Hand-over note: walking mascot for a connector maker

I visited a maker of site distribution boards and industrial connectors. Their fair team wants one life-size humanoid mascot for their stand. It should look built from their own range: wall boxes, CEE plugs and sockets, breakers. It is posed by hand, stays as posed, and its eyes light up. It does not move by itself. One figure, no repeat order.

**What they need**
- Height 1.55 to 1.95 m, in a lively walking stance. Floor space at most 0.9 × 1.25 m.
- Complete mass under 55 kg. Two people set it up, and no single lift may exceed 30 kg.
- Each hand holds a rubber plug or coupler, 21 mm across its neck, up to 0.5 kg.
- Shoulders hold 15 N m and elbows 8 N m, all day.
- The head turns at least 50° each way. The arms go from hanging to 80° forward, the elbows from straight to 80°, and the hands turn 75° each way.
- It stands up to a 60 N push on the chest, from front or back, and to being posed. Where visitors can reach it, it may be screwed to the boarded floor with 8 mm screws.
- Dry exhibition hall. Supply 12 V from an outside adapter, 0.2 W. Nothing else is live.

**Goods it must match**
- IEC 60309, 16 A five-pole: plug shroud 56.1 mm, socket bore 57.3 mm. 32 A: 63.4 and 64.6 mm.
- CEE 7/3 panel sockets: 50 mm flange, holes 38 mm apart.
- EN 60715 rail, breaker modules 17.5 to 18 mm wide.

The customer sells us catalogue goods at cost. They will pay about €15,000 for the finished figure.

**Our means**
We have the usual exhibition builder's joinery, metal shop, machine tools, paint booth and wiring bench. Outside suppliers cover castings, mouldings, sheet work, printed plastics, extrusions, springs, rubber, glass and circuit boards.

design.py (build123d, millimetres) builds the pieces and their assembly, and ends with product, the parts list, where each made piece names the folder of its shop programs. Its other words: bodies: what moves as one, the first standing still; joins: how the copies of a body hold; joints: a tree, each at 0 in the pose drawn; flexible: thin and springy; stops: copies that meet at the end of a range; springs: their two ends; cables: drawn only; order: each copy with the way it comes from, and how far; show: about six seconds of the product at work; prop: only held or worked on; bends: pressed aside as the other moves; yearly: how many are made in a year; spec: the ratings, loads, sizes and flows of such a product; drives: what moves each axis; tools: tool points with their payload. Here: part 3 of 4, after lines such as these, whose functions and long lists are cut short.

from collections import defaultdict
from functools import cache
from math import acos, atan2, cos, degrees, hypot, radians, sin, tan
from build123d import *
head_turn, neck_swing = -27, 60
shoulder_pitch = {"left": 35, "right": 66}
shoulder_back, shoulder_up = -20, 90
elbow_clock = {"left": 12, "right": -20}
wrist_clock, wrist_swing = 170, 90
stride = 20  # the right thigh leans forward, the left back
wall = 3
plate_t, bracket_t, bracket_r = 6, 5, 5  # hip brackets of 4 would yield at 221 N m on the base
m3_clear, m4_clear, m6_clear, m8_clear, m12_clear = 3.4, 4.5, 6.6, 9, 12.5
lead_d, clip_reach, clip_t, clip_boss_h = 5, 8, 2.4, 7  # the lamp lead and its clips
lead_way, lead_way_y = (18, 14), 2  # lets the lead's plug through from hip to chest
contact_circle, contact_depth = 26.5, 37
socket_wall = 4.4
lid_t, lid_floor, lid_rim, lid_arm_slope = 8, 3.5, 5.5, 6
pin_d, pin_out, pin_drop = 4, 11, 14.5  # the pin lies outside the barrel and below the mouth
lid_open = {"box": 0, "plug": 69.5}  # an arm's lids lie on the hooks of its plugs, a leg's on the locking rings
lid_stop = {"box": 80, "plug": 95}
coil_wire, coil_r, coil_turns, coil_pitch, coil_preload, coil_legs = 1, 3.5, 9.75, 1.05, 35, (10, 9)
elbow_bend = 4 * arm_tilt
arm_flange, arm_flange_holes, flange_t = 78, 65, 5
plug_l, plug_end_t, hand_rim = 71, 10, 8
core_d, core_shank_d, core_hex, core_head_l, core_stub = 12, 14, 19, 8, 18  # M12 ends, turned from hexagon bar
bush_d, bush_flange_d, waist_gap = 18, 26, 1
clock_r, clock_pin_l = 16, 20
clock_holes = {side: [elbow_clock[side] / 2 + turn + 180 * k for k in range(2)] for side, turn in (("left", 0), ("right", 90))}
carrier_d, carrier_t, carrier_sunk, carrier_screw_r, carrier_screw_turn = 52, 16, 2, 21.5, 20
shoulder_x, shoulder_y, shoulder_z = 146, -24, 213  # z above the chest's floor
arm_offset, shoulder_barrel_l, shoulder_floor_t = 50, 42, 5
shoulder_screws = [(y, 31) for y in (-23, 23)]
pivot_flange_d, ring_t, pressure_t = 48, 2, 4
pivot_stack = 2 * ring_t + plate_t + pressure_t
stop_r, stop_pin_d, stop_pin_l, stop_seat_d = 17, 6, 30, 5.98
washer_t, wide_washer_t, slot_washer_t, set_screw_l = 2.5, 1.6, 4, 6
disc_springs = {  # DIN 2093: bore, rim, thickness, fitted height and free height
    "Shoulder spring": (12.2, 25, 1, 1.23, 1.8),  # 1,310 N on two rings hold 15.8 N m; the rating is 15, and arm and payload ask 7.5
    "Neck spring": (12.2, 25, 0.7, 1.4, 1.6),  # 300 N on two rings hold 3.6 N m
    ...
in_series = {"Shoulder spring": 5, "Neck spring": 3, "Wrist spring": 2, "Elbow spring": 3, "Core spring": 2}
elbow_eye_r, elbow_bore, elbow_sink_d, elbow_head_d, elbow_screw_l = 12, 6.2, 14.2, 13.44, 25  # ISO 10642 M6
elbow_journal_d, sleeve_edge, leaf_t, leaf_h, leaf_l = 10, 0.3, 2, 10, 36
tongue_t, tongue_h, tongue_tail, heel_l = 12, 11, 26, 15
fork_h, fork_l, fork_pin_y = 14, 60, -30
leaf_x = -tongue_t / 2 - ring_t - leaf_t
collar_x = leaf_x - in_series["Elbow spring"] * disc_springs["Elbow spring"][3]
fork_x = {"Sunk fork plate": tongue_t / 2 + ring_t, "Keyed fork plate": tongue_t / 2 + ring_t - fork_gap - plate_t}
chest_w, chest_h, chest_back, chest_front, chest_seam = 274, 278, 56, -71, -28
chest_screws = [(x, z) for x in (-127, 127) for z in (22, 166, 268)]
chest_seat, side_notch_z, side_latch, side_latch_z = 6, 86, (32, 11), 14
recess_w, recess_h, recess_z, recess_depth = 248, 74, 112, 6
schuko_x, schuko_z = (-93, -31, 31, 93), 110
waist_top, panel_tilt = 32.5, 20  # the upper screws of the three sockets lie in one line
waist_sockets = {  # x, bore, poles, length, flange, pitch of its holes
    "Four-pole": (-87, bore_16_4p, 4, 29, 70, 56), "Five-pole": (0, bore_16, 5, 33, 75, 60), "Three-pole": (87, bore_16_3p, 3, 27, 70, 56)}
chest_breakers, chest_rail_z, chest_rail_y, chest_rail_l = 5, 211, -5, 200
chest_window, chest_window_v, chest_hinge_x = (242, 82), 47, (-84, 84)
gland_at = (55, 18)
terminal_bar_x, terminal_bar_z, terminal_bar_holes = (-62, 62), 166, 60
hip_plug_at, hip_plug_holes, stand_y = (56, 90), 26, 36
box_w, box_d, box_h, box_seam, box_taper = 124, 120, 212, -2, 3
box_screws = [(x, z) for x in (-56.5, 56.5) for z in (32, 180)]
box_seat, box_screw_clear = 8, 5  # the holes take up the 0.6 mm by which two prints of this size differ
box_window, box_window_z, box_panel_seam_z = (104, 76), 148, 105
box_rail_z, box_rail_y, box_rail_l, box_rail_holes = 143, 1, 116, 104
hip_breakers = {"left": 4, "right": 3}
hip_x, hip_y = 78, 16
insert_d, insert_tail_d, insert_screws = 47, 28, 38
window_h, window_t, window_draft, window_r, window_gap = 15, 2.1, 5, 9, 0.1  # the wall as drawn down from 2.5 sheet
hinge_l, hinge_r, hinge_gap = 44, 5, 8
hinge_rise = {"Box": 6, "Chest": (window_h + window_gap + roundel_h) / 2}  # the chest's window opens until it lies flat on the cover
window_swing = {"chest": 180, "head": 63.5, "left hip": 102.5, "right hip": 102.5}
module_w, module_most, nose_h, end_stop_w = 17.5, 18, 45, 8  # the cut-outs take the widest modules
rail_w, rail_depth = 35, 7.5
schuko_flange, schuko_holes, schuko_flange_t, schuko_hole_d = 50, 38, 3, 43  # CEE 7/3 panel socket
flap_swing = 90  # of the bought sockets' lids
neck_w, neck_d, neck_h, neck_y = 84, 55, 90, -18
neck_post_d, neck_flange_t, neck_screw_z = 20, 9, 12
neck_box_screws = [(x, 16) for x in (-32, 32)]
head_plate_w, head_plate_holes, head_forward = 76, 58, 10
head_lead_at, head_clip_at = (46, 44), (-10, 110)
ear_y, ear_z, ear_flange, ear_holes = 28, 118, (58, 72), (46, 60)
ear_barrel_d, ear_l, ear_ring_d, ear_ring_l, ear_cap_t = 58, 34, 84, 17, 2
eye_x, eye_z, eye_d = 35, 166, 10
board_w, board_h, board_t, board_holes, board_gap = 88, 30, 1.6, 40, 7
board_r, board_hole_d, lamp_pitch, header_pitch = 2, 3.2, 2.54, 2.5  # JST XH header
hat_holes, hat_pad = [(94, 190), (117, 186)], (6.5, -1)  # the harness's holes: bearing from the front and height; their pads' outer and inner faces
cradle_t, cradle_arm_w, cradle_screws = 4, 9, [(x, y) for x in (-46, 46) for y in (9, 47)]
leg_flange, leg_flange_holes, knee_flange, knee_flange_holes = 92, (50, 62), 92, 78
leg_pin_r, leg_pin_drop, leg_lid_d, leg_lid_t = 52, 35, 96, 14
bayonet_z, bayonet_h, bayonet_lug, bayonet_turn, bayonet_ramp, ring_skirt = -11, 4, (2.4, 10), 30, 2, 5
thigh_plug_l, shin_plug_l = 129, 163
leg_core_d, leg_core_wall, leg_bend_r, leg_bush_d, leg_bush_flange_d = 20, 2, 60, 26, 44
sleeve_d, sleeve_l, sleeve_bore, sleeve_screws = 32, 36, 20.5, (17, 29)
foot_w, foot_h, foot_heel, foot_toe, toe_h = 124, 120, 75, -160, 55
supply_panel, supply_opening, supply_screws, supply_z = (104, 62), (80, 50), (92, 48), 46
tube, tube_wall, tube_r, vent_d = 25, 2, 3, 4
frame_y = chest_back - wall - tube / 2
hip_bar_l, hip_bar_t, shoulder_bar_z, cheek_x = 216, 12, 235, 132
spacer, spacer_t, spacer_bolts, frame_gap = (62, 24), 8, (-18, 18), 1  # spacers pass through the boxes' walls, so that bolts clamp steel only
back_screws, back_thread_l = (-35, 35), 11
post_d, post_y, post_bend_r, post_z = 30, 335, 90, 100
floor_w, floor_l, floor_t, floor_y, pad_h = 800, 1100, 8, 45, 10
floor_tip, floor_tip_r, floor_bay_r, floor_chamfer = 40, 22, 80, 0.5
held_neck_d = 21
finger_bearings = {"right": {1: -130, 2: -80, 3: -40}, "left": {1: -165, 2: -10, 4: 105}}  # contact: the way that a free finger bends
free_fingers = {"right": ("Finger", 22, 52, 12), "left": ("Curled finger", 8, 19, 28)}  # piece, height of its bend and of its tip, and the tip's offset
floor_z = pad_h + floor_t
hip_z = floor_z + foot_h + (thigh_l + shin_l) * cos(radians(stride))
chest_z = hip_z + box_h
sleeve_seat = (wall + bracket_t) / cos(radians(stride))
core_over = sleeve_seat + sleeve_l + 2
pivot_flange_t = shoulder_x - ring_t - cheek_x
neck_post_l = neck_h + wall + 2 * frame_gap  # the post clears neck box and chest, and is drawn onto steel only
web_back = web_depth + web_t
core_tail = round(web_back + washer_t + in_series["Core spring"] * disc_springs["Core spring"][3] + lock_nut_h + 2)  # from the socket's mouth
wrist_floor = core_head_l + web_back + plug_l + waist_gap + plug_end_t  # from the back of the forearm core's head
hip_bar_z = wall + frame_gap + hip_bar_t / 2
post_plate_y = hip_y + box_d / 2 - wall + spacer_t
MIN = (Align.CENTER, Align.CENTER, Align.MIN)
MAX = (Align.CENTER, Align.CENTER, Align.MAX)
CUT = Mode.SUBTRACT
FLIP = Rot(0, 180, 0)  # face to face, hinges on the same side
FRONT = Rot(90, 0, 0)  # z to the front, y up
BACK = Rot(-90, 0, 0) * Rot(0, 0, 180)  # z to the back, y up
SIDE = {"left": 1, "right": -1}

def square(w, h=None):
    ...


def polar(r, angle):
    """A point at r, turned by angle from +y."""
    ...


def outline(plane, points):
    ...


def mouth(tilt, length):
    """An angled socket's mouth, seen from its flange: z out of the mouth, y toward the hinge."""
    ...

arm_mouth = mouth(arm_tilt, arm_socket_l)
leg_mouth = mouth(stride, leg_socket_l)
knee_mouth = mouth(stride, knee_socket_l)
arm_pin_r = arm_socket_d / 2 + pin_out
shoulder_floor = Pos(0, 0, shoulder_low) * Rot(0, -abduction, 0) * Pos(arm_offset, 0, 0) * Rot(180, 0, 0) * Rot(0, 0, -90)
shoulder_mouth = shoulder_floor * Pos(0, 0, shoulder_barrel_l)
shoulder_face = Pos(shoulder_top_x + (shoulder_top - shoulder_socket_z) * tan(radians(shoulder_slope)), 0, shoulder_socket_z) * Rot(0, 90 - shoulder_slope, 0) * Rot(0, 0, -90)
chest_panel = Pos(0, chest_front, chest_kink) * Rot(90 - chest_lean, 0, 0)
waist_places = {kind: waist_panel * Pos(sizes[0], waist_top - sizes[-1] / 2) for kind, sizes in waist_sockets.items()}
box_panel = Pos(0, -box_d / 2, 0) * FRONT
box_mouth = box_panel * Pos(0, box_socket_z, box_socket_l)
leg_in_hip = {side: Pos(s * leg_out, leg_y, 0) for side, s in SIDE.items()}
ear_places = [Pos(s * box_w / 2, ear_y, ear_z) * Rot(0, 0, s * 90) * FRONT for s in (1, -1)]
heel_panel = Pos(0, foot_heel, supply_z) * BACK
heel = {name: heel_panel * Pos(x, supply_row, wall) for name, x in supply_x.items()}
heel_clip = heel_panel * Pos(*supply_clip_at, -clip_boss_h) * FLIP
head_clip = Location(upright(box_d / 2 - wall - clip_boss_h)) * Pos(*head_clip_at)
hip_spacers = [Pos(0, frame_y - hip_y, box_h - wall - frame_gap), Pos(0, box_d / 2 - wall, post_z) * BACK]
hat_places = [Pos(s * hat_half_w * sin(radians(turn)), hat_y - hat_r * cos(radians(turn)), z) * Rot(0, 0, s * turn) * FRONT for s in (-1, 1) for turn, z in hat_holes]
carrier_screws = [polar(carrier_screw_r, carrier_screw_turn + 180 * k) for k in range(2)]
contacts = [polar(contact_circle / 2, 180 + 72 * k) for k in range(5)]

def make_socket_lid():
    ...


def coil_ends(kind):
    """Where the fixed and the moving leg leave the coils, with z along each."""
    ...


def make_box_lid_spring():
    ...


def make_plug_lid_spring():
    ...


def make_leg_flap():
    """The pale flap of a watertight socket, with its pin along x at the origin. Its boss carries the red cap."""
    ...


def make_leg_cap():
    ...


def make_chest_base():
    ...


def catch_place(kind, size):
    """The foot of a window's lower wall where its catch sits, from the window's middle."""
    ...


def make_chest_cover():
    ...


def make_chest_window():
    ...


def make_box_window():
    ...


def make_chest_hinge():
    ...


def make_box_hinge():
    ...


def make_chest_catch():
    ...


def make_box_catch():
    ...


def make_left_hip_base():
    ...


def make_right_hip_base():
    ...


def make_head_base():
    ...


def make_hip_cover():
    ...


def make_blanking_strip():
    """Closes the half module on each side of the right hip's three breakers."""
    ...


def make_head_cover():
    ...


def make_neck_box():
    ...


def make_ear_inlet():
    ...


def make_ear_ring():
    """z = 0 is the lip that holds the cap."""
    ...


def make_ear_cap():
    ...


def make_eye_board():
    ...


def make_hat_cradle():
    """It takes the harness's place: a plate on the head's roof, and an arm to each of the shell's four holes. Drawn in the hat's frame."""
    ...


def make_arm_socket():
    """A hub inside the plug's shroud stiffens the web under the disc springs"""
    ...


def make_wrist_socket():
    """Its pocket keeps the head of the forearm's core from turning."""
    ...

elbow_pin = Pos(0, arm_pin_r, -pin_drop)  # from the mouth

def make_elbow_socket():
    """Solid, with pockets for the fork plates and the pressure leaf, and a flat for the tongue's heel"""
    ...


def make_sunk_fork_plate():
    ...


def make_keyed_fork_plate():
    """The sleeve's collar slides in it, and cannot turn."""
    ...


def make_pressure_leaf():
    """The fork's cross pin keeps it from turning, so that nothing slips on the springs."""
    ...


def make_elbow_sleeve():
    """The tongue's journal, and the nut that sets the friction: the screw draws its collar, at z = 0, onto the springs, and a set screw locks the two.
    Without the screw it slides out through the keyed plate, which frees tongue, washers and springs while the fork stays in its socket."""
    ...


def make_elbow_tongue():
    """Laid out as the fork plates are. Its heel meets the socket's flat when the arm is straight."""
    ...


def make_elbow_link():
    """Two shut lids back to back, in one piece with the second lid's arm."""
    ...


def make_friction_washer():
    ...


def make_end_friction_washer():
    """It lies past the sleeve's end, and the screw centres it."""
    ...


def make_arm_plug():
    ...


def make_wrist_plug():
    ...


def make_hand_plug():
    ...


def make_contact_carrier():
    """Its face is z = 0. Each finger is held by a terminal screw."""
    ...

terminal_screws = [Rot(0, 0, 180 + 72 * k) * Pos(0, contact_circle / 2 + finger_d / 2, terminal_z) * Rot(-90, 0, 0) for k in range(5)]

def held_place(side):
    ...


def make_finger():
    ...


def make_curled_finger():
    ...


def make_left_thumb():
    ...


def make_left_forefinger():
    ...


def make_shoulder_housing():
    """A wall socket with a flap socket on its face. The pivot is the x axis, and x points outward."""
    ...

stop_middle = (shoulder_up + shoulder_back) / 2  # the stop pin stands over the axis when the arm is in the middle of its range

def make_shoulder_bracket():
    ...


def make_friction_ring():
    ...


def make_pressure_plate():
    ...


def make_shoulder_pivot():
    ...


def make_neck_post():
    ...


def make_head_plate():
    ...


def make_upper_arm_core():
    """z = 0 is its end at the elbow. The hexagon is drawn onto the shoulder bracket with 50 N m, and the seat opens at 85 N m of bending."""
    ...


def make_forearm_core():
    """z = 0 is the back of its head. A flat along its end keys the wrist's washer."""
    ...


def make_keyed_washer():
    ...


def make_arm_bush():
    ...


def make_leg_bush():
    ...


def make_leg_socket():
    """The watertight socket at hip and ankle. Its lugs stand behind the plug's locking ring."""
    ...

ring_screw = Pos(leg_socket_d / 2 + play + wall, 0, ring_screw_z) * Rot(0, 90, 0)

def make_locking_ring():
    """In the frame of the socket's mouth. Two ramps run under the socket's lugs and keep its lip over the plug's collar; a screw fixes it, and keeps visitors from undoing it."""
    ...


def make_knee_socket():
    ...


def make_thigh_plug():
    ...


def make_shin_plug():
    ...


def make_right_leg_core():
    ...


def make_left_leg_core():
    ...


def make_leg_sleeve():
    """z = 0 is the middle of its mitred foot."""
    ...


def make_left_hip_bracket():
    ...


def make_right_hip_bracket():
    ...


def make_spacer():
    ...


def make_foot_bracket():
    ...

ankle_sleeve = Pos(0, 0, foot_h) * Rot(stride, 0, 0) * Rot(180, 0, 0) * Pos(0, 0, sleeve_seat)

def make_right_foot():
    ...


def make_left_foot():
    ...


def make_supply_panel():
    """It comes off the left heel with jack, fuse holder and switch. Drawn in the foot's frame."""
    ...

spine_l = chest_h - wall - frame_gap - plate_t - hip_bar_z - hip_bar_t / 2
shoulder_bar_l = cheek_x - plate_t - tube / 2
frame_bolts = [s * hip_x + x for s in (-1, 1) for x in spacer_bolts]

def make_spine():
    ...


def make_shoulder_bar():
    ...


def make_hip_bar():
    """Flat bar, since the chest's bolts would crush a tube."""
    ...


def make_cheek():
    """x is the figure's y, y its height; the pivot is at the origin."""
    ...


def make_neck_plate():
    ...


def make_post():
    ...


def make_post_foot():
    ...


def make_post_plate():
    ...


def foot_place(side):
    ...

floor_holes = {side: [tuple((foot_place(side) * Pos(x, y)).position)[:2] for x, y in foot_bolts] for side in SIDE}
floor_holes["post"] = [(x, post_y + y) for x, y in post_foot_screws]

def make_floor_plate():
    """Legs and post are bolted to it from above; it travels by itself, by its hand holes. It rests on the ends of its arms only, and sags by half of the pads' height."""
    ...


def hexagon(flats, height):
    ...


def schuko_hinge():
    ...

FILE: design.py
def make_neck_gland():
    """M16 x 1.5, with a ribbed bend guard."""
    ribs = [(r - 0.7 * k, 26 + 5.5 * k + z) for k in range(5) for r, z in ((11.5, 0), (11.3, 3), (10, 3.5), (9.8, 5))]
    with BuildPart() as part:
        add(hexagon(22, 5))
        revolve(outline(Plane.XZ, [(0, -10), (8, -10), (8, 1), (10, 1), (10, 6), (12, 6), (12, 25), *ribs, (0, ribs[-1][1])]), Axis.Z)
        Hole(lead_d / 2 + 0.1)
    return part.part


def make_grommet():
    with BuildPart() as part:
        revolve(outline(Plane.XZ, [(3.2, -2), (8, -2), (8, 0), (6.2, 0), (6.2, wall), (7.2, wall), (6, wall + 2), (3.2, wall + 2)]), Axis.Z)
    return part.part


def make_tube_bush():
    with BuildPart() as part:
        bore = leg_core_d / 2 - leg_core_wall
        revolve(outline(Plane.XZ, [(5, -8), (bore - 0.8, -8), (bore, -7), (bore, 0), (9.5, 0), (9.5, 2), (6, 2), (5, 1)]), Axis.Z)
    return part.part


clip_eye = (0, -clip_reach, (lead_d + clip_t) / 2)


def make_lead_clip():
    with BuildPart() as part:
        with BuildSketch(Plane.YZ):
            Polygon((4, 0), (4, clip_t), (-clip_reach, clip_t), (-clip_reach, 0), align=None)
            with Locations(clip_eye[1:]):
                Circle((lead_d + clip_t) / 2)
                Circle(lead_d / 2, mode=CUT)
        extrude(amount=4, both=True)
        Hole(m3_clear / 2)
    return part.part


def make_eye_lamp():
    with BuildPart() as part:
        Cylinder(eye_d / 2, 13.5, align=MIN)
        fillet(part.edges().sort_by(Axis.Z)[-1], eye_d / 2 - 0.1)
        Cylinder(5.5, 2, align=MIN)
        with GridLocations(lamp_pitch, 0, 2, 1):
            Box(0.5, 0.5, 3, align=MAX)
    return part.part


def make_eye_resistor():
    with BuildPart() as part:
        Box(3.2, 1.6, 0.6, align=MIN)
    return part.part


def make_eye_header():
    with BuildPart() as part:
        Box(7.4, 5.75, 7, align=MIN)
        with Locations((0, 0, 2)):
            Box(5.8, 4.2, 5, align=MIN, mode=CUT)
            with Locations((0, 2.5)):
                Box(3.6, 1, 5, align=MIN, mode=CUT)  # keyway
        with GridLocations(header_pitch, 0, 2, 1):
            Box(0.64, 0.64, 3.4, align=MAX)
    return part.part


def make_eye_plug():
    with BuildPart() as part:
        with Locations((0, 0, 2)):
            Box(5.7, 4.1, 7.8, align=MIN)
            with Locations((0, 2.3)):
                Box(3.5, 1, 7.8, align=MIN)  # key
    return part.part


def make_supply_jack():
    with BuildPart() as part:
        revolve(outline(Plane.XZ, [(0, -13), (3.25, -13), (3.25, -8), (4, -8), (4, 0), (5, 0), (5, 2), (2.8, 2), (2.8, -7), (1, -7), (1, 1), (0, 1)]), Axis.Z)
    return part.part


def make_fuse_holder():
    with BuildPart() as part:
        revolve(outline(Plane.XZ, [(0, -30), (5, -30), (5, -11), (6, -11), (6, 0), (7.5, 0), (7.5, 3), (6, 3), (6, 11), (0, 11)]), Axis.Z)
    return part.part


def make_rocker_switch():
    with BuildPart() as part:
        Box(21, 15, 2, align=MIN)
        Box(19, 12.7, 11, align=MAX)
        Box(7.8, 4.8, 17.1, align=MAX)
        extrude(outline(Plane.XZ, [(-8.3, 2), (8.3, 2), (8.3, 5.1), (-8.3, 3)]), 5, both=True)
    return part.part


def rubber_connector(head):
    """z = 0 is the middle of its neck; the sleeve runs toward -z."""
    r = held_neck_d / 2
    with BuildPart() as part:
        revolve(outline(Plane.XZ, [(0, -78), (6.3, -78), (7, -34), (r, -24), (r, 22), *head]), Axis.Z)
    return part.part


def make_rubber_plug():
    with BuildPart() as part:
        add(rubber_connector([(14, 27), (18.5, 38), (19, 48), (18.2, 49), (18.2, 64), (17, 66), (0, 66)]))
        with Locations((0, 18.5, 49), (0, -18.5, 49)):
            Box(4.5, 5, 17, align=MIN, mode=CUT)  # earth slots
    return part.part


def make_plug_pin():
    with BuildPart() as part:
        Cylinder(2.4, 19, align=MIN)
        fillet(part.edges().sort_by(Axis.Z)[-1], 2)
    return part.part


def make_rubber_coupler():
    with BuildPart() as part:
        add(rubber_connector([(15, 26), (22, 42), (24, 50), (24, 76), (22.5, 78), (19.5, 78), (19.5, 60), (0, 60)]))
        with Locations((-9.5, 0, 60), (9.5, 0, 60)):
            Hole(2.75, 15)
    return part.part


# ======== Where each copy sits, what it moves with, and the order in which it goes in

places, bodies = defaultdict(list), defaultdict(list, frame=[])
joins, joints, stops, springs, bends = [], [], [], [], []
X, Y, Z = Vector(1, 0, 0), Vector(0, 1, 0), Vector(0, 0, 1)


def point(at, *local):
    return [round(v, 3) for v in (at * Pos(*(local or (0, 0, 0)))).position]


def toward(at, way=Z):
    return [round(v, 6) for v in (at * Pos(way)).position - at.position]


def way_in(out, travel, then):
    return {"path": [[v * travel for v in out], list(then)]} if then else {"from": list(out), "travel": travel}


class Stage:
    """A group that is built aside. Its copies belong to one body unless told otherwise."""

    def __init__(self, name, body="frame"):
        self.name, self.body, self.steps = name, body, []

    def put(self, piece, *spots, way=Z, travel=60, body=None, then=None):
        """Each copy comes from its own direction way; then is a further move outward. Gives the first copy's name."""
        names = []
        for at in spots:
            places[piece].append(at)
            names.append(f"{piece}-{len(places[piece])}")
            bodies[body or self.body].append(names[-1])
            self.steps.append({"put": [names[-1]], **way_in(toward(at, way), travel, then)})
        return names[0]

    def unit(self, *parts, way=Z, travel=60):
        """The parts of one bought unit go in together."""
        names = [self.put(piece, at, way=way, travel=travel) for piece, at in parts]
        self.steps[-len(names):] = [{**self.steps[-len(names)], "put": names}]
        return names

    def take(self, stage, way, travel, then=None):
        self.steps += [{"group": stage.name, "steps": stage.steps}, {"put": ["@" + stage.name], **way_in(way, travel, then)}]


def spread(at, spots, z=0, turn=Rot(0, 0, 0)):
    return [at * Pos(x, y, z) * turn for x, y in spots]


def pair(apart):
    return [(-apart / 2, 0), (apart / 2, 0)]


def hinge_pin(stage, piece, length, at, *holes, body=None):
    pin = stage.put(piece, at * Rot(0, 90, 0) * Pos(0, 0, -length / 2), travel=length + 5, body=body)
    joins.extend([pin, name, "press"] for name in holes)
    return pin


def add_joint(name, on, moves, at, axis, low, high, holds_by, ends=(), after=None):
    joints.append({"name": name, "type": "hinge", "on": on, "moves": moves, "at": point(at), "axis": axis,
                   "range": [low, high], "holds_by": holds_by, **({"after": after} if after else {})})
    stops.extend({"joint": name, "at": end, "between": between} for end, between in zip((low, high), ends))


def fit_lid(stage, name, kind, socket, at, seat, after=None, piece="Socket lid", hinge=(0, arm_pin_r, -pin_drop)):
    """A lid on the socket whose mouth is at. It runs free on its pin, and its spring lays it on seat."""
    pin, angle = at * Pos(*hinge), lid_open[kind]
    spring = stage.put(f"{kind.capitalize()} lid spring", pin, way=Y, travel=20)
    lid = stage.put(piece, pin * Rot(-angle, 0, 0), travel=40, body=name)
    hinge_pin(stage, "Lid pin", 32, pin, socket)
    fixed, moving = (point(pin * end, 0, 0, length) for end, length in zip(coil_ends(kind), coil_legs))
    springs.append({"copy": spring, "from": [stage.body, fixed], "to": [name, moving]})
    add_joint(name, stage.body, name, pin, toward(pin, -X), 0, lid_stop[kind] - angle, "hand", [[lid, seat], [lid, socket]], after)
    return lid


def fit_lidded_unit(stage, name, socket, lid, pin, travel, after=None):
    """A bought socket, whose own spring shuts its lid."""
    names = stage.unit(socket, lid, travel=travel)
    bodies[name].append(bodies[stage.body].pop())
    add_joint(name, stage.body, name, pin, toward(pin, -X), 0, flap_swing, names, after=after)


def fit_flap_socket(stage, name, at):
    fit_lidded_unit(stage, name, ("Flap socket", at), ("Flap", at), at * schuko_hinge(), 40)
    stage.put("Small tapping screw", *spread(at, square(schuko_holes), schuko_flange_t), travel=20)


def fit_window(stage, owner, kind, cover, at, size, hinges, opens_onto, after=None):
    name = f"{owner} window"
    pane = Stage(name, name)
    glass = pane.put(f"{kind} window", at * Pos(0, 0, window_gap))
    pins = spread(at, [(x, size[1] / 2 + hinge_gap) for x in hinges], hinge_rise[kind])
    knuckles = [pane.put(f"{kind} hinge", pin, way=Y, travel=20) for pin in pins]
    catch = pane.put(f"{kind} catch", at * catch_place(kind, size), way=-Y, travel=20)
    joins.extend([part, glass, "glue"] for part in (*knuckles, catch))
    bends.append([catch, cover])
    stage.take(pane, toward(at), 40)
    for knuckle, pin in zip(knuckles, pins):
        hinge_pin(stage, "Long pin", 55, pin, knuckle, body=name)
    add_joint(name, stage.body, name, pins[0], toward(at, -X), 0, window_swing[owner], [catch, cover], [[glass, cover], [glass, opens_onto]], after)


def fit_rail(stage, piece, at, holes, count):
    rail = Stage(f"rail {len(places['Breaker'])}")
    name = rail.put(piece, at)
    for k in range(count):
        spot = at * Pos((k - (count - 1) / 2) * module_w, 0, 0)
        joins.append([rail.unit(("Breaker", spot), ("Breaker toggle", spot), travel=20)[0], name, "snap"])
    joins.extend([rail.put("End stop", spot, travel=20), name, "snap"] for spot in spread(at, pair(count * module_w + end_stop_w)))
    stage.take(rail, toward(at), 120)
    stage.put("Tapping screw", *spread(at, pair(holes), 1 - rail_depth), travel=20)


def stack_springs(stage, spring, at, body, rim_first):
    """Disc springs in series, from the face at upward. Gives the stack's height."""
    height = disc_springs[spring][3]
    for k in range(in_series[spring]):
        if k % 2 == rim_first:
            stage.put(spring, at * Pos(0, 0, (k + 1) * height) * FLIP, way=-Z, travel=26, body=body)
        else:
            stage.put(spring, at * Pos(0, 0, k * height), travel=26, body=body)
    return in_series[spring] * height


def fit_spring_nut(stage, spring, at, body):
    """Disc springs and a locking nut, which bears on the last one's bore, on an M12 end; at is the face that they press."""
    height = stack_springs(stage, spring, at, body, rim_first=in_series[spring] % 2 == 1)
    stage.put("Lock nut M12", at * Pos(0, 0, height), travel=22, body=body)


def fit_clip(stage, at):
    stage.put("Lead clip", at, travel=20)
    stage.put("Small tapping screw", at * Pos(0, 0, clip_t), travel=20)


def bolt_flanges(stage, at, holes):
    stage.put("Flange screw", *spread(at, square(holes), flange_t), travel=18)
    stage.put("Lock nut M4", *spread(at, square(holes), -flange_t, FLIP), travel=7)


def box_front(owner, piece, at, opens_onto, body="frame", after=None):
    """A wall box's cover with its window, socket insert and lid."""
    stage = Stage(f"{owner} cover", body)
    cover = stage.put(piece, at)
    stage.put("Socket insert", at * box_mouth * Pos(0, 0, -1))
    stage.put("Small tapping screw", *spread(at * box_mouth, pair(insert_screws), -contact_depth - wall, FLIP), travel=20)
    fit_lid(stage, f"{owner} lid", "box", cover, at * box_mouth, cover, after)
    fit_window(stage, owner, "Box", cover, at * box_panel * Pos(0, box_window_z), box_window, [0], opens_onto, after)
    return stage, cover


def close_box(stage, front, at):
    stage.take(front, toward(at, -Y), 120)
    stage.put("Long tapping screw", *spread(at * Pos(0, box_seam - box_seat, 0) * FRONT, box_screws), travel=70, body=front.body)


def leg_end(name, plug, at):
    """A plug, locked by its ring into the watertight socket whose mouth is at."""
    stage = Stage(name)
    socket = stage.put("Leg socket", at * leg_mouth.inverse())
    stage.put(plug, at, travel=30)
    ring = stage.put("Locking ring", at, travel=210)
    stage.steps[-1]["turn"] = {"at": point(at), "axis": toward(at), "angle": -bayonet_turn}
    stage.put("Small tapping screw", at * ring_screw, travel=25)
    flap = fit_lid(stage, f"{name} flap", "plug", socket, at, ring, piece="Leg flap", hinge=(0, leg_pin_r, -leg_pin_drop))
    joins.append([stage.put("Leg cap", places["Leg flap"][-1] * Pos(0, -leg_pin_r, leg_pin_drop), travel=20, body=f"{name} flap"), flap, "glue"])
    return stage


def lock_sleeve(stage, sleeve, way):
    """The set screws go in with thread locker."""
    stage.put("Set screw", *[sleeve * Pos(way * (leg_core_d / 2 + set_screw_l), 0, z) * Rot(0, way * 90, 0) for z in sleeve_screws], travel=12)


hips = {side: Pos(s * hip_x, hip_y, hip_z) for side, s in SIDE.items()}
hip_sleeves = {side: hips[side] * leg_in_hip[side] * Rot(0, 0, 90 - 90 * s) * Rot(stride, 0, 0) * Pos(0, 0, sleeve_seat) for side, s in SIDE.items()}
half_turn = Rot(0, 0, 180)


def supply_unit(at):
    stage = Stage("supply panel")
    panel = stage.put("Supply panel", at)
    for piece, spot, lock in (("Supply jack", "jack", "Jack nut"), ("Fuse holder", "fuse", "Fuse nut")):
        stage.put(piece, at * heel[spot], travel=40)
        stage.put(lock, at * heel[spot] * Pos(0, 0, -wall) * FLIP, travel=30)
    joins.append([stage.put("Rocker switch", at * heel["switch"], travel=30), panel, "snap"])
    fit_clip(stage, at * heel_clip)
    return stage


def build_leg(side):
    s, leg, foot_at = SIDE[side], Stage(f"{side} leg"), foot_place(side)
    hip_mouth = hips[side] * leg_in_hip[side] * Rot(0, 0, 90 + 90 * s) * FLIP * leg_mouth
    above = hip_mouth * Pos(0, 0, 2 * thigh_plug_l + waist_gap) * half_turn * FLIP
    knee = above * knee_mouth.inverse()
    below = knee * FLIP * Rot(0, 0, 90 + 90 * s) * knee_mouth
    ankle_mouth = below * Pos(0, 0, 2 * shin_plug_l + waist_gap) * half_turn * FLIP
    tube_name = leg.put(f"{side.capitalize()} leg core", Pos(knee.position) * Rot(stride if s > 0 else 0, 0, 0))
    if side == "left":  # bushes keep the lamp lead off the tube's edges
        for sleeve in (hip_sleeves[side], foot_at * ankle_sleeve):
            joins.append([leg.put("Tube bush", sleeve * Pos(0, 0, core_over - sleeve_seat), travel=15), tube_name, "press"])
    for at in (above, below):
        leg.put("Knee socket", at * knee_mouth.inverse(), way=Vector(toward(knee_mouth)), travel=520)
    bolt_flanges(leg, knee, knee_flange_holes)
    for part, at, end, length in (("Thigh", above, hip_mouth, thigh_plug_l), ("Shin", below, ankle_mouth, shin_plug_l)):
        leg.put(f"{part} plug", at, travel=480)
        leg.put("Leg bush", at * Pos(0, 0, length + waist_gap / 2), travel=300)
        leg.take(leg_end(f"{side} {part.lower()}", f"{part} plug", end), toward(at), 300)

    strut = Stage(f"{side} foot bracket")
    bracket = strut.put("Foot bracket", foot_at)
    joins.append([strut.put("Leg sleeve", foot_at * ankle_sleeve, travel=20), bracket, "weld"])  # fillet weld
    shoe = Stage(f"{side} foot")
    shoe.put(f"{side.capitalize()} foot", foot_at)
    shoe.take(strut, -Z, 130)
    leg.take(shoe, toward(below), 80)
    leg.put("Medium tapping screw", *spread(foot_at, square(*leg_flange_holes), foot_h - wall - bracket_t, FLIP), travel=foot_h + 20)
    lock_sleeve(leg, foot_at * ankle_sleeve, 1)

    strut = Stage(f"{side} hip bracket")
    bracket = strut.put(f"{side.capitalize()} hip bracket", hips[side])
    joins.append([strut.put("Leg sleeve", hip_sleeves[side], travel=20), bracket, "weld"])  # fillet weld
    hip = Stage(f"{side} hip")
    hip.put(f"{side.capitalize()} hip base", hips[side])
    hip.take(strut, -Y, 130)
    leg.take(hip, toward(above), 80)
    leg.put("Medium tapping screw", *spread(hips[side] * leg_in_hip[side], square(*leg_flange_holes), wall + bracket_t), travel=70, then=-130 * Y)
    lock_sleeve(leg, hip_sleeves[side], s)
    return leg


chest = Pos(0, 0, chest_z)
palms, elbow_mouths = {}, {}


def pinned_pivot(piece, at):
    """A pivot with its stop pin and its first friction ring; at is its friction face."""
    stage = Stage(f"pivot {len(places['Stop pin']) + 1}")
    name = stage.put(piece, at)
    pin = stage.put("Stop pin", at * Pos(0, stop_r, pivot_stack - stop_pin_l), travel=35)
    joins.append([pin, name, "press"])
    return stage, stage.put("Friction ring", at, travel=40), pin


def fit_pressure_plate(stage, at, way):
    stage.put("Friction ring", at * Pos(0, 0, ring_t + plate_t), way=way, travel=45, body="frame")
    stage.put("Pressure plate", at * Pos(0, 0, pivot_stack - pressure_t), way=way, travel=45, body="frame")


behind_web = Pos(0, 0, -web_back) * FLIP


def elbow_hinge(side, across, upper, fore):
    """It is stacked up on its sleeve at the bench; z of across runs along the screw."""
    stage = Stage(f"{side} elbow hinge", upper)
    head_x = fork_x["Sunk fork plate"] + plate_t - (elbow_sink_d - elbow_head_d) / 2
    stage.put("Elbow sleeve", across * Pos(0, 0, collar_x))
    stack_springs(stage, "Elbow spring", across * Pos(0, 0, collar_x), upper, rim_first=False)
    stage.put("Pressure leaf", across * Pos(0, 0, leaf_x), travel=25)
    disc = stage.put("Friction washer", across * Pos(0, 0, leaf_x + leaf_t), travel=25)
    tongue = stage.put("Elbow tongue", across, travel=25, body=fore)
    stage.put("End friction washer", across * Pos(0, 0, tongue_t / 2), travel=10)
    plates = [stage.put("Sunk fork plate", across * Pos(0, 0, fork_x["Sunk fork plate"]), travel=10)]
    stage.put("Elbow screw", across * Pos(0, 0, head_x), travel=30)
    plates.append(stage.put("Keyed fork plate", across * Pos(0, 0, fork_x["Keyed fork plate"]), way=-Z, travel=20))
    stage.put("Set screw", across * Pos(0, 0, head_x - elbow_screw_l - set_screw_l) * FLIP, travel=15)  # jammed against the screw's tip, once that is set
    return stage, plates, disc, tongue

def build_arm(side, shoulder, pivot_at):
    upper, fore, hand = f"{side} upper arm", f"{side} forearm", f"{side} hand"
    mouth_0 = shoulder * shoulder_mouth
    waist = mouth_0 * Pos(0, 0, plug_l + waist_gap / 2)
    mouth_1 = elbow_mouths[side] = waist * Rot(0, 0, elbow_clock[side]) * Pos(0, 0, plug_l + waist_gap / 2) * FLIP
    flange_1 = mouth_1 * arm_mouth.inverse()
    mouth_2 = flange_1 * FLIP * arm_mouth
    elbow = mouth_2 * elbow_pin
    across = elbow * Location(Plane.YZ)  # z runs along the elbow's screw, x away from the socket
    mouth_3 = mouth_2 * Pos(0, 0, 2 * lid_t) * FLIP
    flange_2 = mouth_3 * arm_mouth.inverse() * FLIP
    mouth_4 = flange_2 * arm_mouth
    wrist = mouth_4 * Pos(0, 0, plug_l + waist_gap / 2)
    hand_at = wrist * Rot(0, 0, wrist_clock) * Pos(0, 0, plug_l + waist_gap / 2) * FLIP
    palm = palms[side] = hand_at * Pos(0, 0, carrier_sunk - hand_rim) * FLIP

    strut = Stage(f"{side} shoulder joint", upper)
    bracket = strut.put("Shoulder bracket", shoulder)
    joins.append([strut.put("Weld nut M12", shoulder * shoulder_floor * Pos(0, 0, -shoulder_floor_t - plate_t) * FLIP, travel=15), bracket, "weld"])  # projection weld
    fit_pressure_plate(strut, pivot_at, Y)
    turned, ring, pin = pinned_pivot("Shoulder pivot", pivot_at)
    strut.take(turned, toward(pivot_at, -Z), 45)
    fit_spring_nut(strut, "Shoulder spring", pivot_at * Pos(0, 0, pivot_stack), "frame")
    arm = Stage(f"{side} arm", upper)
    housing = arm.put("Shoulder housing", shoulder)
    arm.take(strut, toward(shoulder * shoulder_floor, -Y), 90)
    arm.put("Medium tapping screw", *[shoulder * Pos(0, y, z) * Rot(0, -90, 0) for y, z in shoulder_screws], travel=20)
    arm.put("Upper arm core", mouth_1 * Pos(0, 0, -core_tail), way=-Z, travel=80)  # with thread locker in the weld nut
    plug = arm.put("Arm plug", mouth_0, travel=210)
    arm.put("Arm bush", waist, travel=130)
    dowels = [arm.put("Clock pin", waist * Pos(*polar(clock_r, angle), -clock_pin_l / 2), travel=15) for angle in clock_holes[side]]
    plugs = [plug, arm.put("Arm plug", mouth_1, way=-Z, travel=130)]
    joins.extend([name, hole, "press"] for name in dowels for hole in plugs)
    socket = arm.put("Arm socket", flange_1, way=-Vector(toward(arm_mouth)), travel=70)
    arm.put("Washer M12", mouth_1 * behind_web, travel=30)
    fit_spring_nut(arm, "Core spring", mouth_1 * behind_web * Pos(0, 0, washer_t), upper)  # they keep socket and plugs pressed home as the nylon creeps
    fork = Stage(f"{side} elbow fork", upper)
    forked = fork.put("Elbow socket", flange_1 * FLIP)
    hinge, plates, disc, tongue = elbow_hinge(side, across, upper, fore)
    fork.take(hinge, toward(across, X), 60)
    joins.extend([name, forked, "glue"] for name in plates)  # epoxy
    hinge_pin(fork, "Long pin", 55, elbow * Pos(0, fork_pin_y, 0), forked, *plates)
    arm.take(fork, toward(flange_1, -Z), 30)
    bolt_flanges(arm, flange_1, arm_flange_holes)
    fit_lid(arm, f"{side} shoulder lid", "plug", housing, mouth_0, plugs[0])
    fit_lid(arm, f"{side} upper arm lid", "plug", socket, mouth_1, plugs[1])

    linked = Stage(f"{side} elbow link", fore)
    socket = linked.put("Arm socket", flange_2 * FLIP)
    link = linked.put("Elbow link", elbow, way=-Z, travel=40)
    hinge_pin(linked, "Lid pin", 32, mouth_3 * elbow_pin, socket, link)
    arm.take(linked, toward(across, -X), 90)
    joins.append([tongue, link, "glue"])  # epoxy
    arm.put("Wide washer M6", mouth_3 * behind_web, travel=30, body=fore)
    arm.put("Link spring", mouth_3 * behind_web * Pos(0, 0, wide_washer_t), travel=30, body=fore)  # takes up the nylon's creep
    arm.put("Link screw", mouth_3 * behind_web * Pos(0, 0, wide_washer_t + disc_springs["Link spring"][3]), travel=40, body=fore)  # with thread locker

    forearm = Stage(fore, fore)
    socket = forearm.put("Wrist socket", flange_2)
    rod = mouth_4 * Pos(0, 0, -web_back - core_head_l)
    forearm.put("Forearm core", rod, way=-Z, travel=140)
    plug = forearm.put("Wrist plug", mouth_4, travel=130)
    bush = forearm.put("Arm bush", wrist, travel=50)
    shell = forearm.put("Hand plug", hand_at, way=-Z, travel=50, body=hand)
    forearm.put("Keyed washer", rod * Pos(0, 0, wrist_floor), travel=30)
    fit_spring_nut(forearm, "Wrist spring", rod * Pos(0, 0, wrist_floor + pressure_t), fore)
    fit_lid(forearm, f"{side} forearm lid", "plug", socket, mouth_4, plug)

    fingers = Stage(f"{side} fingers", hand)
    fingers.put("Contact carrier", palm)
    fingers.put(free_fingers[side][0], *[palm * Pos(*contacts[k]) * Rot(0, 0, bearing) for k, bearing in finger_bearings[side].items()], travel=20)
    gripping = [fingers.put(f"{side.capitalize()} {name}", palm, travel=20) for name in ("forefinger", "thumb")]
    fingers.put("Terminal screw", *[palm * at * Pos(0, 0, 8) for at in terminal_screws], travel=15)
    forearm.take(fingers, toward(palm), 30)
    forearm.put("Carrier screw", *spread(palm, carrier_screws), travel=30, body=hand)

    arm.take(forearm, toward(flange_2), 30)
    arm.body = fore
    bolt_flanges(arm, flange_2, arm_flange_holes)
    arm.body = upper

    # The shoulder has its whole range with the elbow straight. The elbow bends until its two lids lie shut.
    pitch = shoulder_pitch[side]
    add_joint(f"{side} shoulder", "frame", upper, shoulder, list(-X), shoulder_back - pitch, shoulder_up - pitch,
              [ring, bracket], [[bracket, pin]] * 2, {f"{side} elbow": -elbow_bend})
    add_joint(f"{side} elbow", upper, fore, elbow, toward(elbow, X), -elbow_bend, 0, [disc, tongue], [[tongue, forked], [link, forked]])
    add_joint(f"{side} wrist", fore, hand, wrist, toward(wrist), -wrist_swing, wrist_swing, [bush, shell], [[shell, plug]] * 2, {f"{side} elbow": -elbow_bend / 2})
    return arm, gripping


def bolt_down(stage, what, thick):
    stage.put("Washer M8", *spread(Pos(0, 0, floor_z), floor_holes[what], thick), travel=20)
    stage.put("Floor screw", *spread(Pos(0, 0, floor_z), floor_holes[what], thick + slot_washer_t), travel=25)  # they come in over their neighbours' heads


figure = Stage("figure")
floor = figure.put("Floor plate", Pos(0, 0, pad_h))
for spot in spread(Pos(0, floor_y, pad_h), square(floor_w - 2 * floor_tip_r, floor_l - 2 * floor_tip_r)):
    joins.append([figure.put("Rubber pad", spot, way=-Z, travel=15), floor, "glue"])
for side in SIDE:
    figure.take(build_leg(side), Z, 40)
    bolt_down(figure, side, bracket_t)  # these are drawn tight once post and chest are on
for at in hips.values():
    figure.put("Spacer", *[at * spot for spot in hip_spacers], travel=15)
figure.take(supply_unit(foot_place("left")), Y, 50)
figure.put("Small tapping screw", *spread(foot_place("left") * heel_panel, square(*supply_screws), wall), travel=20)

stand = Stage("post")
sole = stand.put("Post foot", Pos(0, post_y, floor_z))
post = stand.put("Post", Pos(0, post_y, floor_z + plate_t))
post_plate_at, bolt_row = Pos(0, post_plate_y, hip_z + post_z) * BACK, [(x, 0) for x in frame_bolts]
joins += [[post, sole, "weld"], [post, stand.put("Post plate", post_plate_at, way=-Z), "weld"]]  # fillet welds
figure.take(stand, Y, 100)
bolt_down(figure, "post", plate_t)
figure.put("Washer M8", *spread(post_plate_at, bolt_row, plate_t), travel=20)
figure.put("Post bolt", *spread(post_plate_at, bolt_row, plate_t + slot_washer_t), travel=40)
figure.put("Lock nut M8", *spread(post_plate_at, bolt_row, -spacer_t - bracket_t, FLIP), travel=20)

skeleton = Stage("chest frame")
hip_bar_at = chest * Pos(0, frame_y, hip_bar_z)
neck_plate_at = chest * Pos(0, neck_y, chest_h - wall - frame_gap - plate_t)
hip_bar = skeleton.put("Hip bar", hip_bar_at * Rot(0, 90, 0))
spine = skeleton.put("Spine", hip_bar_at * Pos(0, 0, (hip_bar_t + spine_l) / 2))
joins += [[spine, hip_bar, "weld"], [skeleton.put("Neck plate", neck_plate_at), spine, "weld"]]  # fillet welds
for s in SIDE.values():
    bar = skeleton.put("Shoulder bar", chest * Pos(s * (tube + shoulder_bar_l) / 2, frame_y, shoulder_bar_z) * Rot(0, s * 90, 0))
    cheek = skeleton.put("Cheek", chest * Pos(s * (cheek_x - plate_t / 2), shoulder_y, shoulder_z) * Rot(0, 0, 90) * FRONT, way=s * Z)
    joins += [[bar, spine, "weld"], [cheek, bar, "weld"]]  # fillet welds
figure.put("Chest base", chest)
figure.take(skeleton, -Y, 120)
figure.put("Chest bolt", *spread(hip_bar_at, bolt_row, hip_bar_t / 2), travel=45)
figure.put("Lock nut M8", *spread(hip_bar_at, bolt_row, -hip_bar_t / 2 - spacer_t - bracket_t, FLIP), travel=20)
figure.put("Panel screw", *spread(chest * Pos(0, chest_back, hip_bar_z) * BACK, [(x, 0) for x in back_screws]), travel=15)
figure.put("Neck gland", chest * Pos(*gland_at, chest_h), travel=20)
figure.put("Gland nut", chest * Pos(*gland_at, chest_h - wall) * FLIP, travel=10)

neck = neck_plate_at * Pos(0, 0, plate_t + neck_post_l + neck_flange_t)
figure.put("Neck box", chest * Pos(0, neck_y, chest_h))
turned, neck_ring, neck_pin = pinned_pivot("Neck post", neck)
figure.take(turned, Z, 130)
figure.put("Washer M12", neck_plate_at * FLIP, travel=22)
figure.put("Thin nut M12", neck_plate_at * Pos(0, 0, -washer_t) * FLIP, travel=16)  # with thread locker
figure.put("Tapping screw", *spread(chest * Pos(0, neck_y, chest_h), neck_box_screws, -wall, FLIP), travel=20)
figure.put("Medium tapping screw", chest * Pos(0, neck_y - neck_post_d / 2 - 16, chest_h + neck_screw_z) * FRONT, travel=25)

lead_header = chest * Pos(hip_plug_at[0], stand_y, hip_plug_at[1]) * FRONT
figure.unit(("Lead header", lead_header), ("Lead plug", lead_header))
figure.put("Small tapping screw", *spread(lead_header, pair(hip_plug_holes), 3), travel=20)
for x in terminal_bar_x:
    spot = chest * Pos(x, stand_y, terminal_bar_z) * FRONT
    figure.put("Terminal bar", spot)
    figure.put("Small tapping screw", *spread(spot, pair(terminal_bar_holes), 3), travel=20)
fit_rail(figure, "Chest rail", chest * Pos(0, chest_rail_y, chest_rail_z) * FRONT, chest_rail_l - 20, chest_breakers)

for side, at in hips.items():
    fit_rail(figure, "Hip rail", at * Pos(0, box_rail_y, box_rail_z) * FRONT, box_rail_holes, hip_breakers[side])
    front, cover = box_front(f"{side} hip", "Hip cover", at, "Five-pole lid-1", after={"left elbow": -elbow_bend})
    if hip_breakers[side] < 4:
        joins.extend([front.put("Blanking strip", spot, way=-Z, travel=15), cover, "glue"] for spot in spread(at * box_panel * Pos(0, box_rail_z), pair(3.5 * module_most + 0.8)))
    close_box(figure, front, at)

grippers = {}
for side, s in SIDE.items():
    axis_at = chest * Pos(s * shoulder_x, shoulder_y, shoulder_z)
    shoulder = axis_at * Rot(-shoulder_pitch[side], 0, 0) * Rot(0, 0, 90 - 90 * s)
    pivot_at = axis_at * Pos(-s * ring_t, 0, 0) * Rot(-stop_middle, 0, 0) * Rot(0, 0, s * 90) * FRONT
    arm, grippers[side] = build_arm(side, shoulder, pivot_at)
    figure.take(arm, s * X, 60)
    figure.put("Nut M12", pivot_at * Pos(0, 0, -pivot_flange_t - plate_t) * FLIP, travel=16)  # with thread locker
    figure.body = arm.body
    fit_flap_socket(figure, f"{side} shoulder flap", shoulder * shoulder_face)
    figure.body = "frame"

front = Stage("chest cover")
chest_cover = front.put("Chest cover", chest)
for k, x in enumerate(schuko_x):
    fit_flap_socket(front, f"chest flap {k + 1}", chest * Pos(x, chest_front + recess_depth, schuko_z) * FRONT)
for kind, (_, bore, _, length, _, holes) in waist_sockets.items():
    spot = chest * waist_places[kind]
    lid_at = spot * mouth(panel_tilt, length) * Pos(0, bore / 2 + socket_wall + pin_out, -pin_drop)
    fit_lidded_unit(front, f"{kind.lower()} lid", (f"{kind} socket", spot), (f"{kind} lid", lid_at), lid_at, 30)
    for x, y in square(holes):
        front.put("Nut M4", spot * Pos(x, y, flange_t), way=Vector(x, y).normalized(), travel=12)
    front.put("Panel screw", *spread(spot, square(holes), -wall, FLIP), travel=14)
fit_window(front, "chest", "Chest", chest_cover, chest * chest_panel * Pos(0, chest_window_v), chest_window, chest_hinge_x, chest_cover)
figure.take(front, -Y, 60, then=400 * Z)
figure.put("Long tapping screw", *spread(chest * Pos(0, chest_seam - chest_seat, 0) * FRONT, chest_screws), travel=70)

head = neck * Rot(0, 0, head_turn) * Pos(0, 0, ring_t + plate_t)
head_box = head * Pos(0, -head_forward, 0)
skull = Stage("head", "head")
head_base = skull.put("Head base", head_box)
head_plate = skull.put("Head plate", head * Pos(0, 0, -plate_t), way=-Z)
skull.put("Medium tapping screw", *spread(head, square(head_plate_holes), -plate_t, FLIP), travel=20)
joins.append([skull.put("Grommet", head_box * Pos(*head_lead_at, 0), way=-Z, travel=15), head_base, "snap"])
for spot in ear_places:
    inlet = skull.put("Ear inlet", head_box * spot)
    skull.put("Small tapping screw", *spread(head_box * spot, square(*ear_holes), schuko_flange_t), travel=20)
    skull.put("Ear cap", head_box * spot * Pos(0, 0, ear_l))
    joins.append([skull.put("Ear ring", head_box * spot * Pos(0, 0, ear_l + ear_cap_t)), inlet, "glue"])
fit_clip(skull, head_box * head_clip)
figure.take(skull, Z, 50)
fit_pressure_plate(figure, neck, Z)
fit_spring_nut(figure, "Neck spring", neck * Pos(0, 0, pivot_stack), "frame")
board_at = head_box * box_panel * Pos(0, eye_z, -wall - board_gap - board_t)
eyes = Stage("eyes", "head")
board = eyes.put("Eye board", board_at)
joins.extend([eyes.put("Eye lamp", spot, travel=15), board, "solder"] for spot in spread(board_at, pair(2 * eye_x), board_t))
joins.append([eyes.put("Eye resistor", board_at * Pos(0, 9, board_t), travel=15), board, "solder"])
joins.append([eyes.unit(("Eye header", board_at * FLIP), ("Eye plug", board_at * FLIP), travel=15)[0], board, "solder"])
face, _ = box_front("head", "Head cover", head_box, "Hard hat-1", "head")
face.take(eyes, toward(board_at, -Z), 80)
face.put("Small tapping screw", *spread(board_at, pair(board_holes), 0, FLIP), travel=20)
close_box(figure, face, head_box)
figure.body = "head"
figure.put("Hat cradle", head, travel=50)
figure.put("Tapping screw", *spread(head_box, cradle_screws, box_h + cradle_t), travel=20)
figure.put("Hard hat", head, travel=100)
figure.put("Hat screw", *[head * at * Pos(0, 0, hat_pad[0]) for at in hat_places], travel=25)
add_joint("neck", "frame", "head", neck, list(Z), -neck_swing - head_turn, neck_swing - head_turn, [neck_ring, head_plate], [[head_plate, neck_pin]] * 2)

for side in SIDE:  # thumb and forefinger are bent a little closer than the rubber necks
    figure.body, spot = f"{side} hand", palms[side] * held_place(side)
    parts = [("Rubber coupler", spot)] if side == "left" else [("Rubber plug", spot), *[("Plug pin", at) for at in spread(spot, pair(19), 66)]]
    name = figure.unit(*parts, travel=110)[0]
    joins.extend([name, finger, "snap"] for finger in grippers[side])  # they hold it as spring clips do


# ======== Finishes, bought goods and cables

steel, bar_steel, aluminium, wire = "mild steel S235", "free-cutting steel 11SMnPb30", "aluminium 6061-T6", "brass C260"
nylon, acetal, acrylic, laminate, spring_wire = "PA12", "acetal (POM)", "acrylic", "phenolic laminate", "stainless spring steel 301"
pale, white, red, brown = "#cdc6ae paint", "#dad5c0 paint", "#b5170f paint", "#8a6f50 paint"
frame_paint, plate_paint, zinc, lining = "#7d8085 paint", "#3a3b3e paint", "zinc steel", "#3b2a1e plastic"
grey, blue, scarlet, black = "#dad5c0 plastic", "#235a8e plastic", "#b5170f plastic", "black plastic"
flap_socket = "CEE 7/3 panel socket 50 x 50 with sprung flap, not wired"
angled = "IEC 60309 angled panel socket %s with sprung lid, not wired"
breaker = "miniature circuit breaker, one module, not wired"
lead_connector = "2-pole keyed plug-in terminal 5.08 with flanges"
rubber_plug = "CEE 7/7 rubber plug, not live"


def made(folder, material, finish):
    return {"folder": folder, "material": material, "finish": finish}


def unit(name, finish, grams, material="PA6"):
    return {"bought": name, "finish": finish, "material": material, "grams": grams}


def spring_pin(length, grams):
    return unit(f"ISO 13337 light spring pin 4 x {length}", "blackened steel", grams, "spring steel")


def spring_washer(name, grams):
    bore, d, thick, _, free_height = disc_springs[name]
    return unit(f"DIN 2093 disc spring {d} x {bore} x {thick}, free height {free_height}", "blackened steel", grams, "spring steel")


def thread(male, d, pitch, start, end):
    return {"male": male, "d": d, "pitch": pitch, "from": [0, 0, start], "to": [0, 0, end]}


def via(body, at, spot, way):
    return [body, point(at, *spot), toward(at, Vector(way).normalized())]


def cable(d, finish, *through):
    return {"d": d, "finish": finish, "through": list(through)}


world, left_foot, left_hip = Pos(0, 0, 0), foot_place("left"), hips["left"]
jack, fuse, switch = (left_foot * heel[part] for part in ("jack", "fuse", "switch"))
plug_at, coupler_at = (palms[side] * held_place(side) for side in ("right", "left"))
foot_eye, head_eye = left_foot * heel_clip * Pos(*clip_eye), head_box * head_clip * Pos(*clip_eye)
lead_end = (10, 0, 0)  # where the lead's two cores part, past its clip on the supply panel

# Supply: 12 V, 16 mA, from an outside adapter through the jack. Plus runs by the 1 A fuse and the switch, minus straight to the two-core lead.
# The lead climbs inside the left leg to the plug in the chest, and from there by the neck's gland to the eye board, which feeds the two LEDs.
# Its cores are AWG 22 (0.33 mm2, 3 A), the largest that the JST XH contacts take.
# There are no motors, brakes or sensors, so no stop button. Sockets, breakers and the extension lead in the hands are dead.
cables = [
    # jack to fuse, fuse to switch, switch to lead, and minus from jack to lead
    cable(1.6, "red plastic", via("frame", jack, (0, 1.5, -13), -Z), via("frame", fuse, (12, 4, -42), -X), via("frame", fuse, (0, 0, -30), Z)),
    cable(1.6, "red plastic", via("frame", fuse, (-5, 0, -24), -X), via("frame", switch, (12, 0, -27), -X), via("frame", switch, (2.5, 0, -17.1), Z)),
    cable(1.6, "red plastic", via("frame", switch, (-2.5, 0, -17.1), -Z), via("frame", left_foot, (26, 50, 42), -Z), via("frame", foot_eye, lead_end, -X)),
    cable(1.6, "black plastic", via("frame", jack, (0, -1.5, -13), -Z), via("frame", left_foot, (-10, 48, 42), X), via("frame", left_foot, (6, 56, 34), (0, 2, -1)),
          via("frame", foot_eye, lead_end, -X)),
    # lamp lead from the foot to the chest, with a loop that lets the supply panel come out
    cable(lead_d, "#cfcabb plastic", via("frame", foot_eye, lead_end, -X), via("frame", foot_eye, (-5, 0, 0), -X), via("frame", foot_eye, (-25, 0, 20), Z),
          via("frame", foot_eye, (-5, 0, 40), X), via("frame", left_foot * ankle_sleeve, (0, 0, sleeve_l + 5), -Z),
          via("frame", hip_sleeves["left"], (0, 0, sleeve_l + 5), Z), via("frame", left_hip, (9, -10, 80), (0, 3, 2)), via("frame", left_hip, (2, 24, 130), Z),
          via("frame", left_hip, (0, 14, 182), (0, -1, 2)), via("frame", left_hip, (0, lead_way_y + 2, box_h - 4), Z), via("frame", chest, (hip_x, hip_y + lead_way_y + 2, 16), Z),
          via("frame", lead_header, (0, -24, 7), Y)),
    # lamp lead from the chest to the eyes; it slides in the head's grommet, and a loop before its clip gives slack for the neck.
    # A service loop of 350 past the clip lets the face be held 200 off while its plug goes in
    cable(lead_d, "#cfcabb plastic", via("frame", lead_header, (0, 10, 7), Y), via("frame", chest, (*gland_at, 150), Z), via("frame", chest, (*gland_at, chest_h + 53), Z),
          via("head", head_box, (*head_lead_at, -6), Z), via("head", head_box, (*head_lead_at, 14), Z), via("head", head_box, (12, 42, 46), -X),
          via("head", head_box, (-44, 44, 74), Z), via("head", head_eye, (-5, 0, 0), X), via("head", head_eye, (5, 0, 0), X),
          via("head", head_box, (40, 40, 145), Z), via("head", head_box, (0, 32, 188), -X), via("head", head_box, (-42, 22, 145), -Z),
          via("head", head_box, (-12, 20, 112), X), via("head", head_box, (10, 14, 140), Z), via("head", board_at, (0, 0, -9.8), Z)),
    # extension lead from the plug, over the right elbow and along the floor to the coupler
    cable(10, "#c4bcc0 plastic", via("right hand", plug_at, (0, 0, -78), -Z), via("right forearm", world, (-150, -378, 1156), (-7, 6, 5)),
          via("right upper arm", world, (-220, -275, 1224), (-5, 8, 4)), via("right upper arm", elbow_mouths["right"], (0, 39, 16), X),
          via("right upper arm", world, (-308, -175, 1120), -Z), via("frame", world, (-295, -172, 930), (3, 0, -10)), via("frame", world, (-268, -172, 760), -Z),
          via("frame", world, (-280, -215, 200), -Z), via("frame", world, (-180, -290, floor_z + 6), X), via("frame", world, (10, -320, 5), X), via("frame", world, (195, -215, 150), Z),
          via("frame", world, (140, -122, 650), (-3, 0, 10)), via("left hand", world, (90, -105, 810), (-5, 1, 9)), via("left hand", coupler_at, (0, 0, -78), Z)),
]


if __name__ == "__main__":
    def copies(piece, shape):
        return [at * shape for at in places[piece]]

    assembly = Compound(children=[
        *copies("Floor plate", make_floor_plate()),  # Floor plate
        *copies("Post", make_post()),  # Post
        *copies("Post foot", make_post_foot()),  # Post foot
        *copies("Post plate", make_post_plate()),  # Post plate
        *copies("Hip bar", make_hip_bar()),  # Hip bar
        *copies("Spine", make_spine()),  # Spine
        *copies("Shoulder bar", make_shoulder_bar()),  # Shoulder bar
        *copies("Cheek", make_cheek()),  # Cheek
        *copies("Neck plate", make_neck_plate()),  # Neck plate
        *copies("Spacer", make_spacer()),  # Spacer
        *copies("Left hip bracket", make_left_hip_bracket()),  # Left hip bracket
        *copies("Right hip bracket", make_right_hip_bracket()),  # Right hip bracket
        *copies("Foot bracket", make_foot_bracket()),  # Foot bracket
        *copies("Leg sleeve", make_leg_sleeve()),  # Leg sleeve
        *copies("Left leg core", make_left_leg_core()),  # Left leg core
        *copies("Right leg core", make_right_leg_core()),  # Right leg core
        *copies("Left foot", make_left_foot()),  # Left foot
        *copies("Right foot", make_right_foot()),  # Right foot
        *copies("Supply panel", make_supply_panel()),  # Supply panel
        *copies("Leg socket", make_leg_socket()),  # Leg socket
        *copies("Locking ring", make_locking_ring()),  # Locking ring
        *copies("Leg flap", make_leg_flap()),  # Leg flap
        *copies("Leg cap", make_leg_cap()),  # Leg cap
        *copies("Knee socket", make_knee_socket()),  # Knee socket
        *copies("Thigh plug", make_thigh_plug()),  # Thigh plug
        *copies("Shin plug", make_shin_plug()),  # Shin plug
        *copies("Leg bush", make_leg_bush()),  # Leg bush
        *copies("Left hip base", make_left_hip_base()),  # Left hip base
        *copies("Right hip base", make_right_hip_base()),  # Right hip base
        *copies("Hip cover", make_hip_cover()),  # Hip cover
        *copies("Blanking strip", make_blanking_strip()),  # Blanking strip
        *copies("Chest base", make_chest_base()),  # Chest base
        *copies("Chest cover", make_chest_cover()),  # Chest cover
        *copies("Chest window", make_chest_window()),  # Chest window
        *copies("Box window", make_box_window()),  # Box window
        *copies("Chest hinge", make_chest_hinge()),  # Chest hinge
        *copies("Box hinge", make_box_hinge()),  # Box hinge
        *copies("Chest catch", make_chest_catch()),  # Chest catch
        *copies("Box catch", make_box_catch()),  # Box catch
        *copies("Neck box", make_neck_box()),  # Neck box
        *copies("Neck post", make_neck_post()),  # Neck post
        *copies("Friction ring", make_friction_ring()),  # Friction ring
        *copies("Pressure plate", make_pressure_plate()),  # Pressure plate
        *copies("Head plate", make_head_plate()),  # Head plate
        *copies("Head base", make_head_base()),  # Head base
        *copies("Head cover", make_head_cover()),  # Head cover
        *copies("Ear inlet", make_ear_inlet()),  # Ear inlet
        *copies("Ear ring", make_ear_ring()),  # Ear ring
        *copies("Ear cap", make_ear_cap()),  # Ear cap
        *copies("Eye board", make_eye_board()),  # Eye board
        *copies("Hat cradle", make_hat_cradle()),  # Hat cradle
        *copies("Shoulder pivot", make_shoulder_pivot()),  # Shoulder pivot
        *copies("Shoulder bracket", make_shoulder_bracket()),  # Shoulder bracket
        *copies("Shoulder housing", make_shoulder_housing()),  # Shoulder housing
        *copies("Upper arm core", make_upper_arm_core()),  # Upper arm core
        *copies("Forearm core", make_forearm_core()),  # Forearm core
        *copies("Arm plug", make_arm_plug()),  # Arm plug
        *copies("Arm bush", make_arm_bush()),  # Arm bush
        *copies("Arm socket", make_arm_socket()),  # Arm socket
        *copies("Wrist socket", make_wrist_socket()),  # Wrist socket
        *copies("Elbow socket", make_elbow_socket()),  # Elbow socket
        *copies("Sunk fork plate", make_sunk_fork_plate()),  # Sunk fork plate
        *copies("Keyed fork plate", make_keyed_fork_plate()),  # Keyed fork plate
        *copies("Elbow tongue", make_elbow_tongue()),  # Elbow tongue
        *copies("Elbow link", make_elbow_link()),  # Elbow link
        *copies("Friction washer", make_friction_washer()),  # Friction washer
        *copies("End friction washer", make_end_friction_washer()),  # End friction washer
        *copies("Elbow sleeve", make_elbow_sleeve()),  # Elbow sleeve
        *copies("Pressure leaf", make_pressure_leaf()),  # Pressure leaf
        *copies("Keyed washer", make_keyed_washer()),  # Keyed washer
        *copies("Socket lid", make_socket_lid()),  # Socket lid
        *copies("Box lid spring", make_box_lid_spring()),  # Box lid spring
        *copies("Plug lid spring", make_plug_lid_spring()),  # Plug lid spring
        *copies("Wrist plug", make_wrist_plug()),  # Wrist plug
        *copies("Hand plug", make_hand_plug()),  # Hand plug
        *copies("Contact carrier", make_contact_carrier()),  # Contact carrier
        *copies("Finger", make_finger()),  # Finger
        *copies("Curled finger", make_curled_finger()),  # Curled finger
        *copies("Left thumb", make_left_thumb()),  # Left thumb
        *copies("Left forefinger", make_left_forefinger()),  # Left forefinger
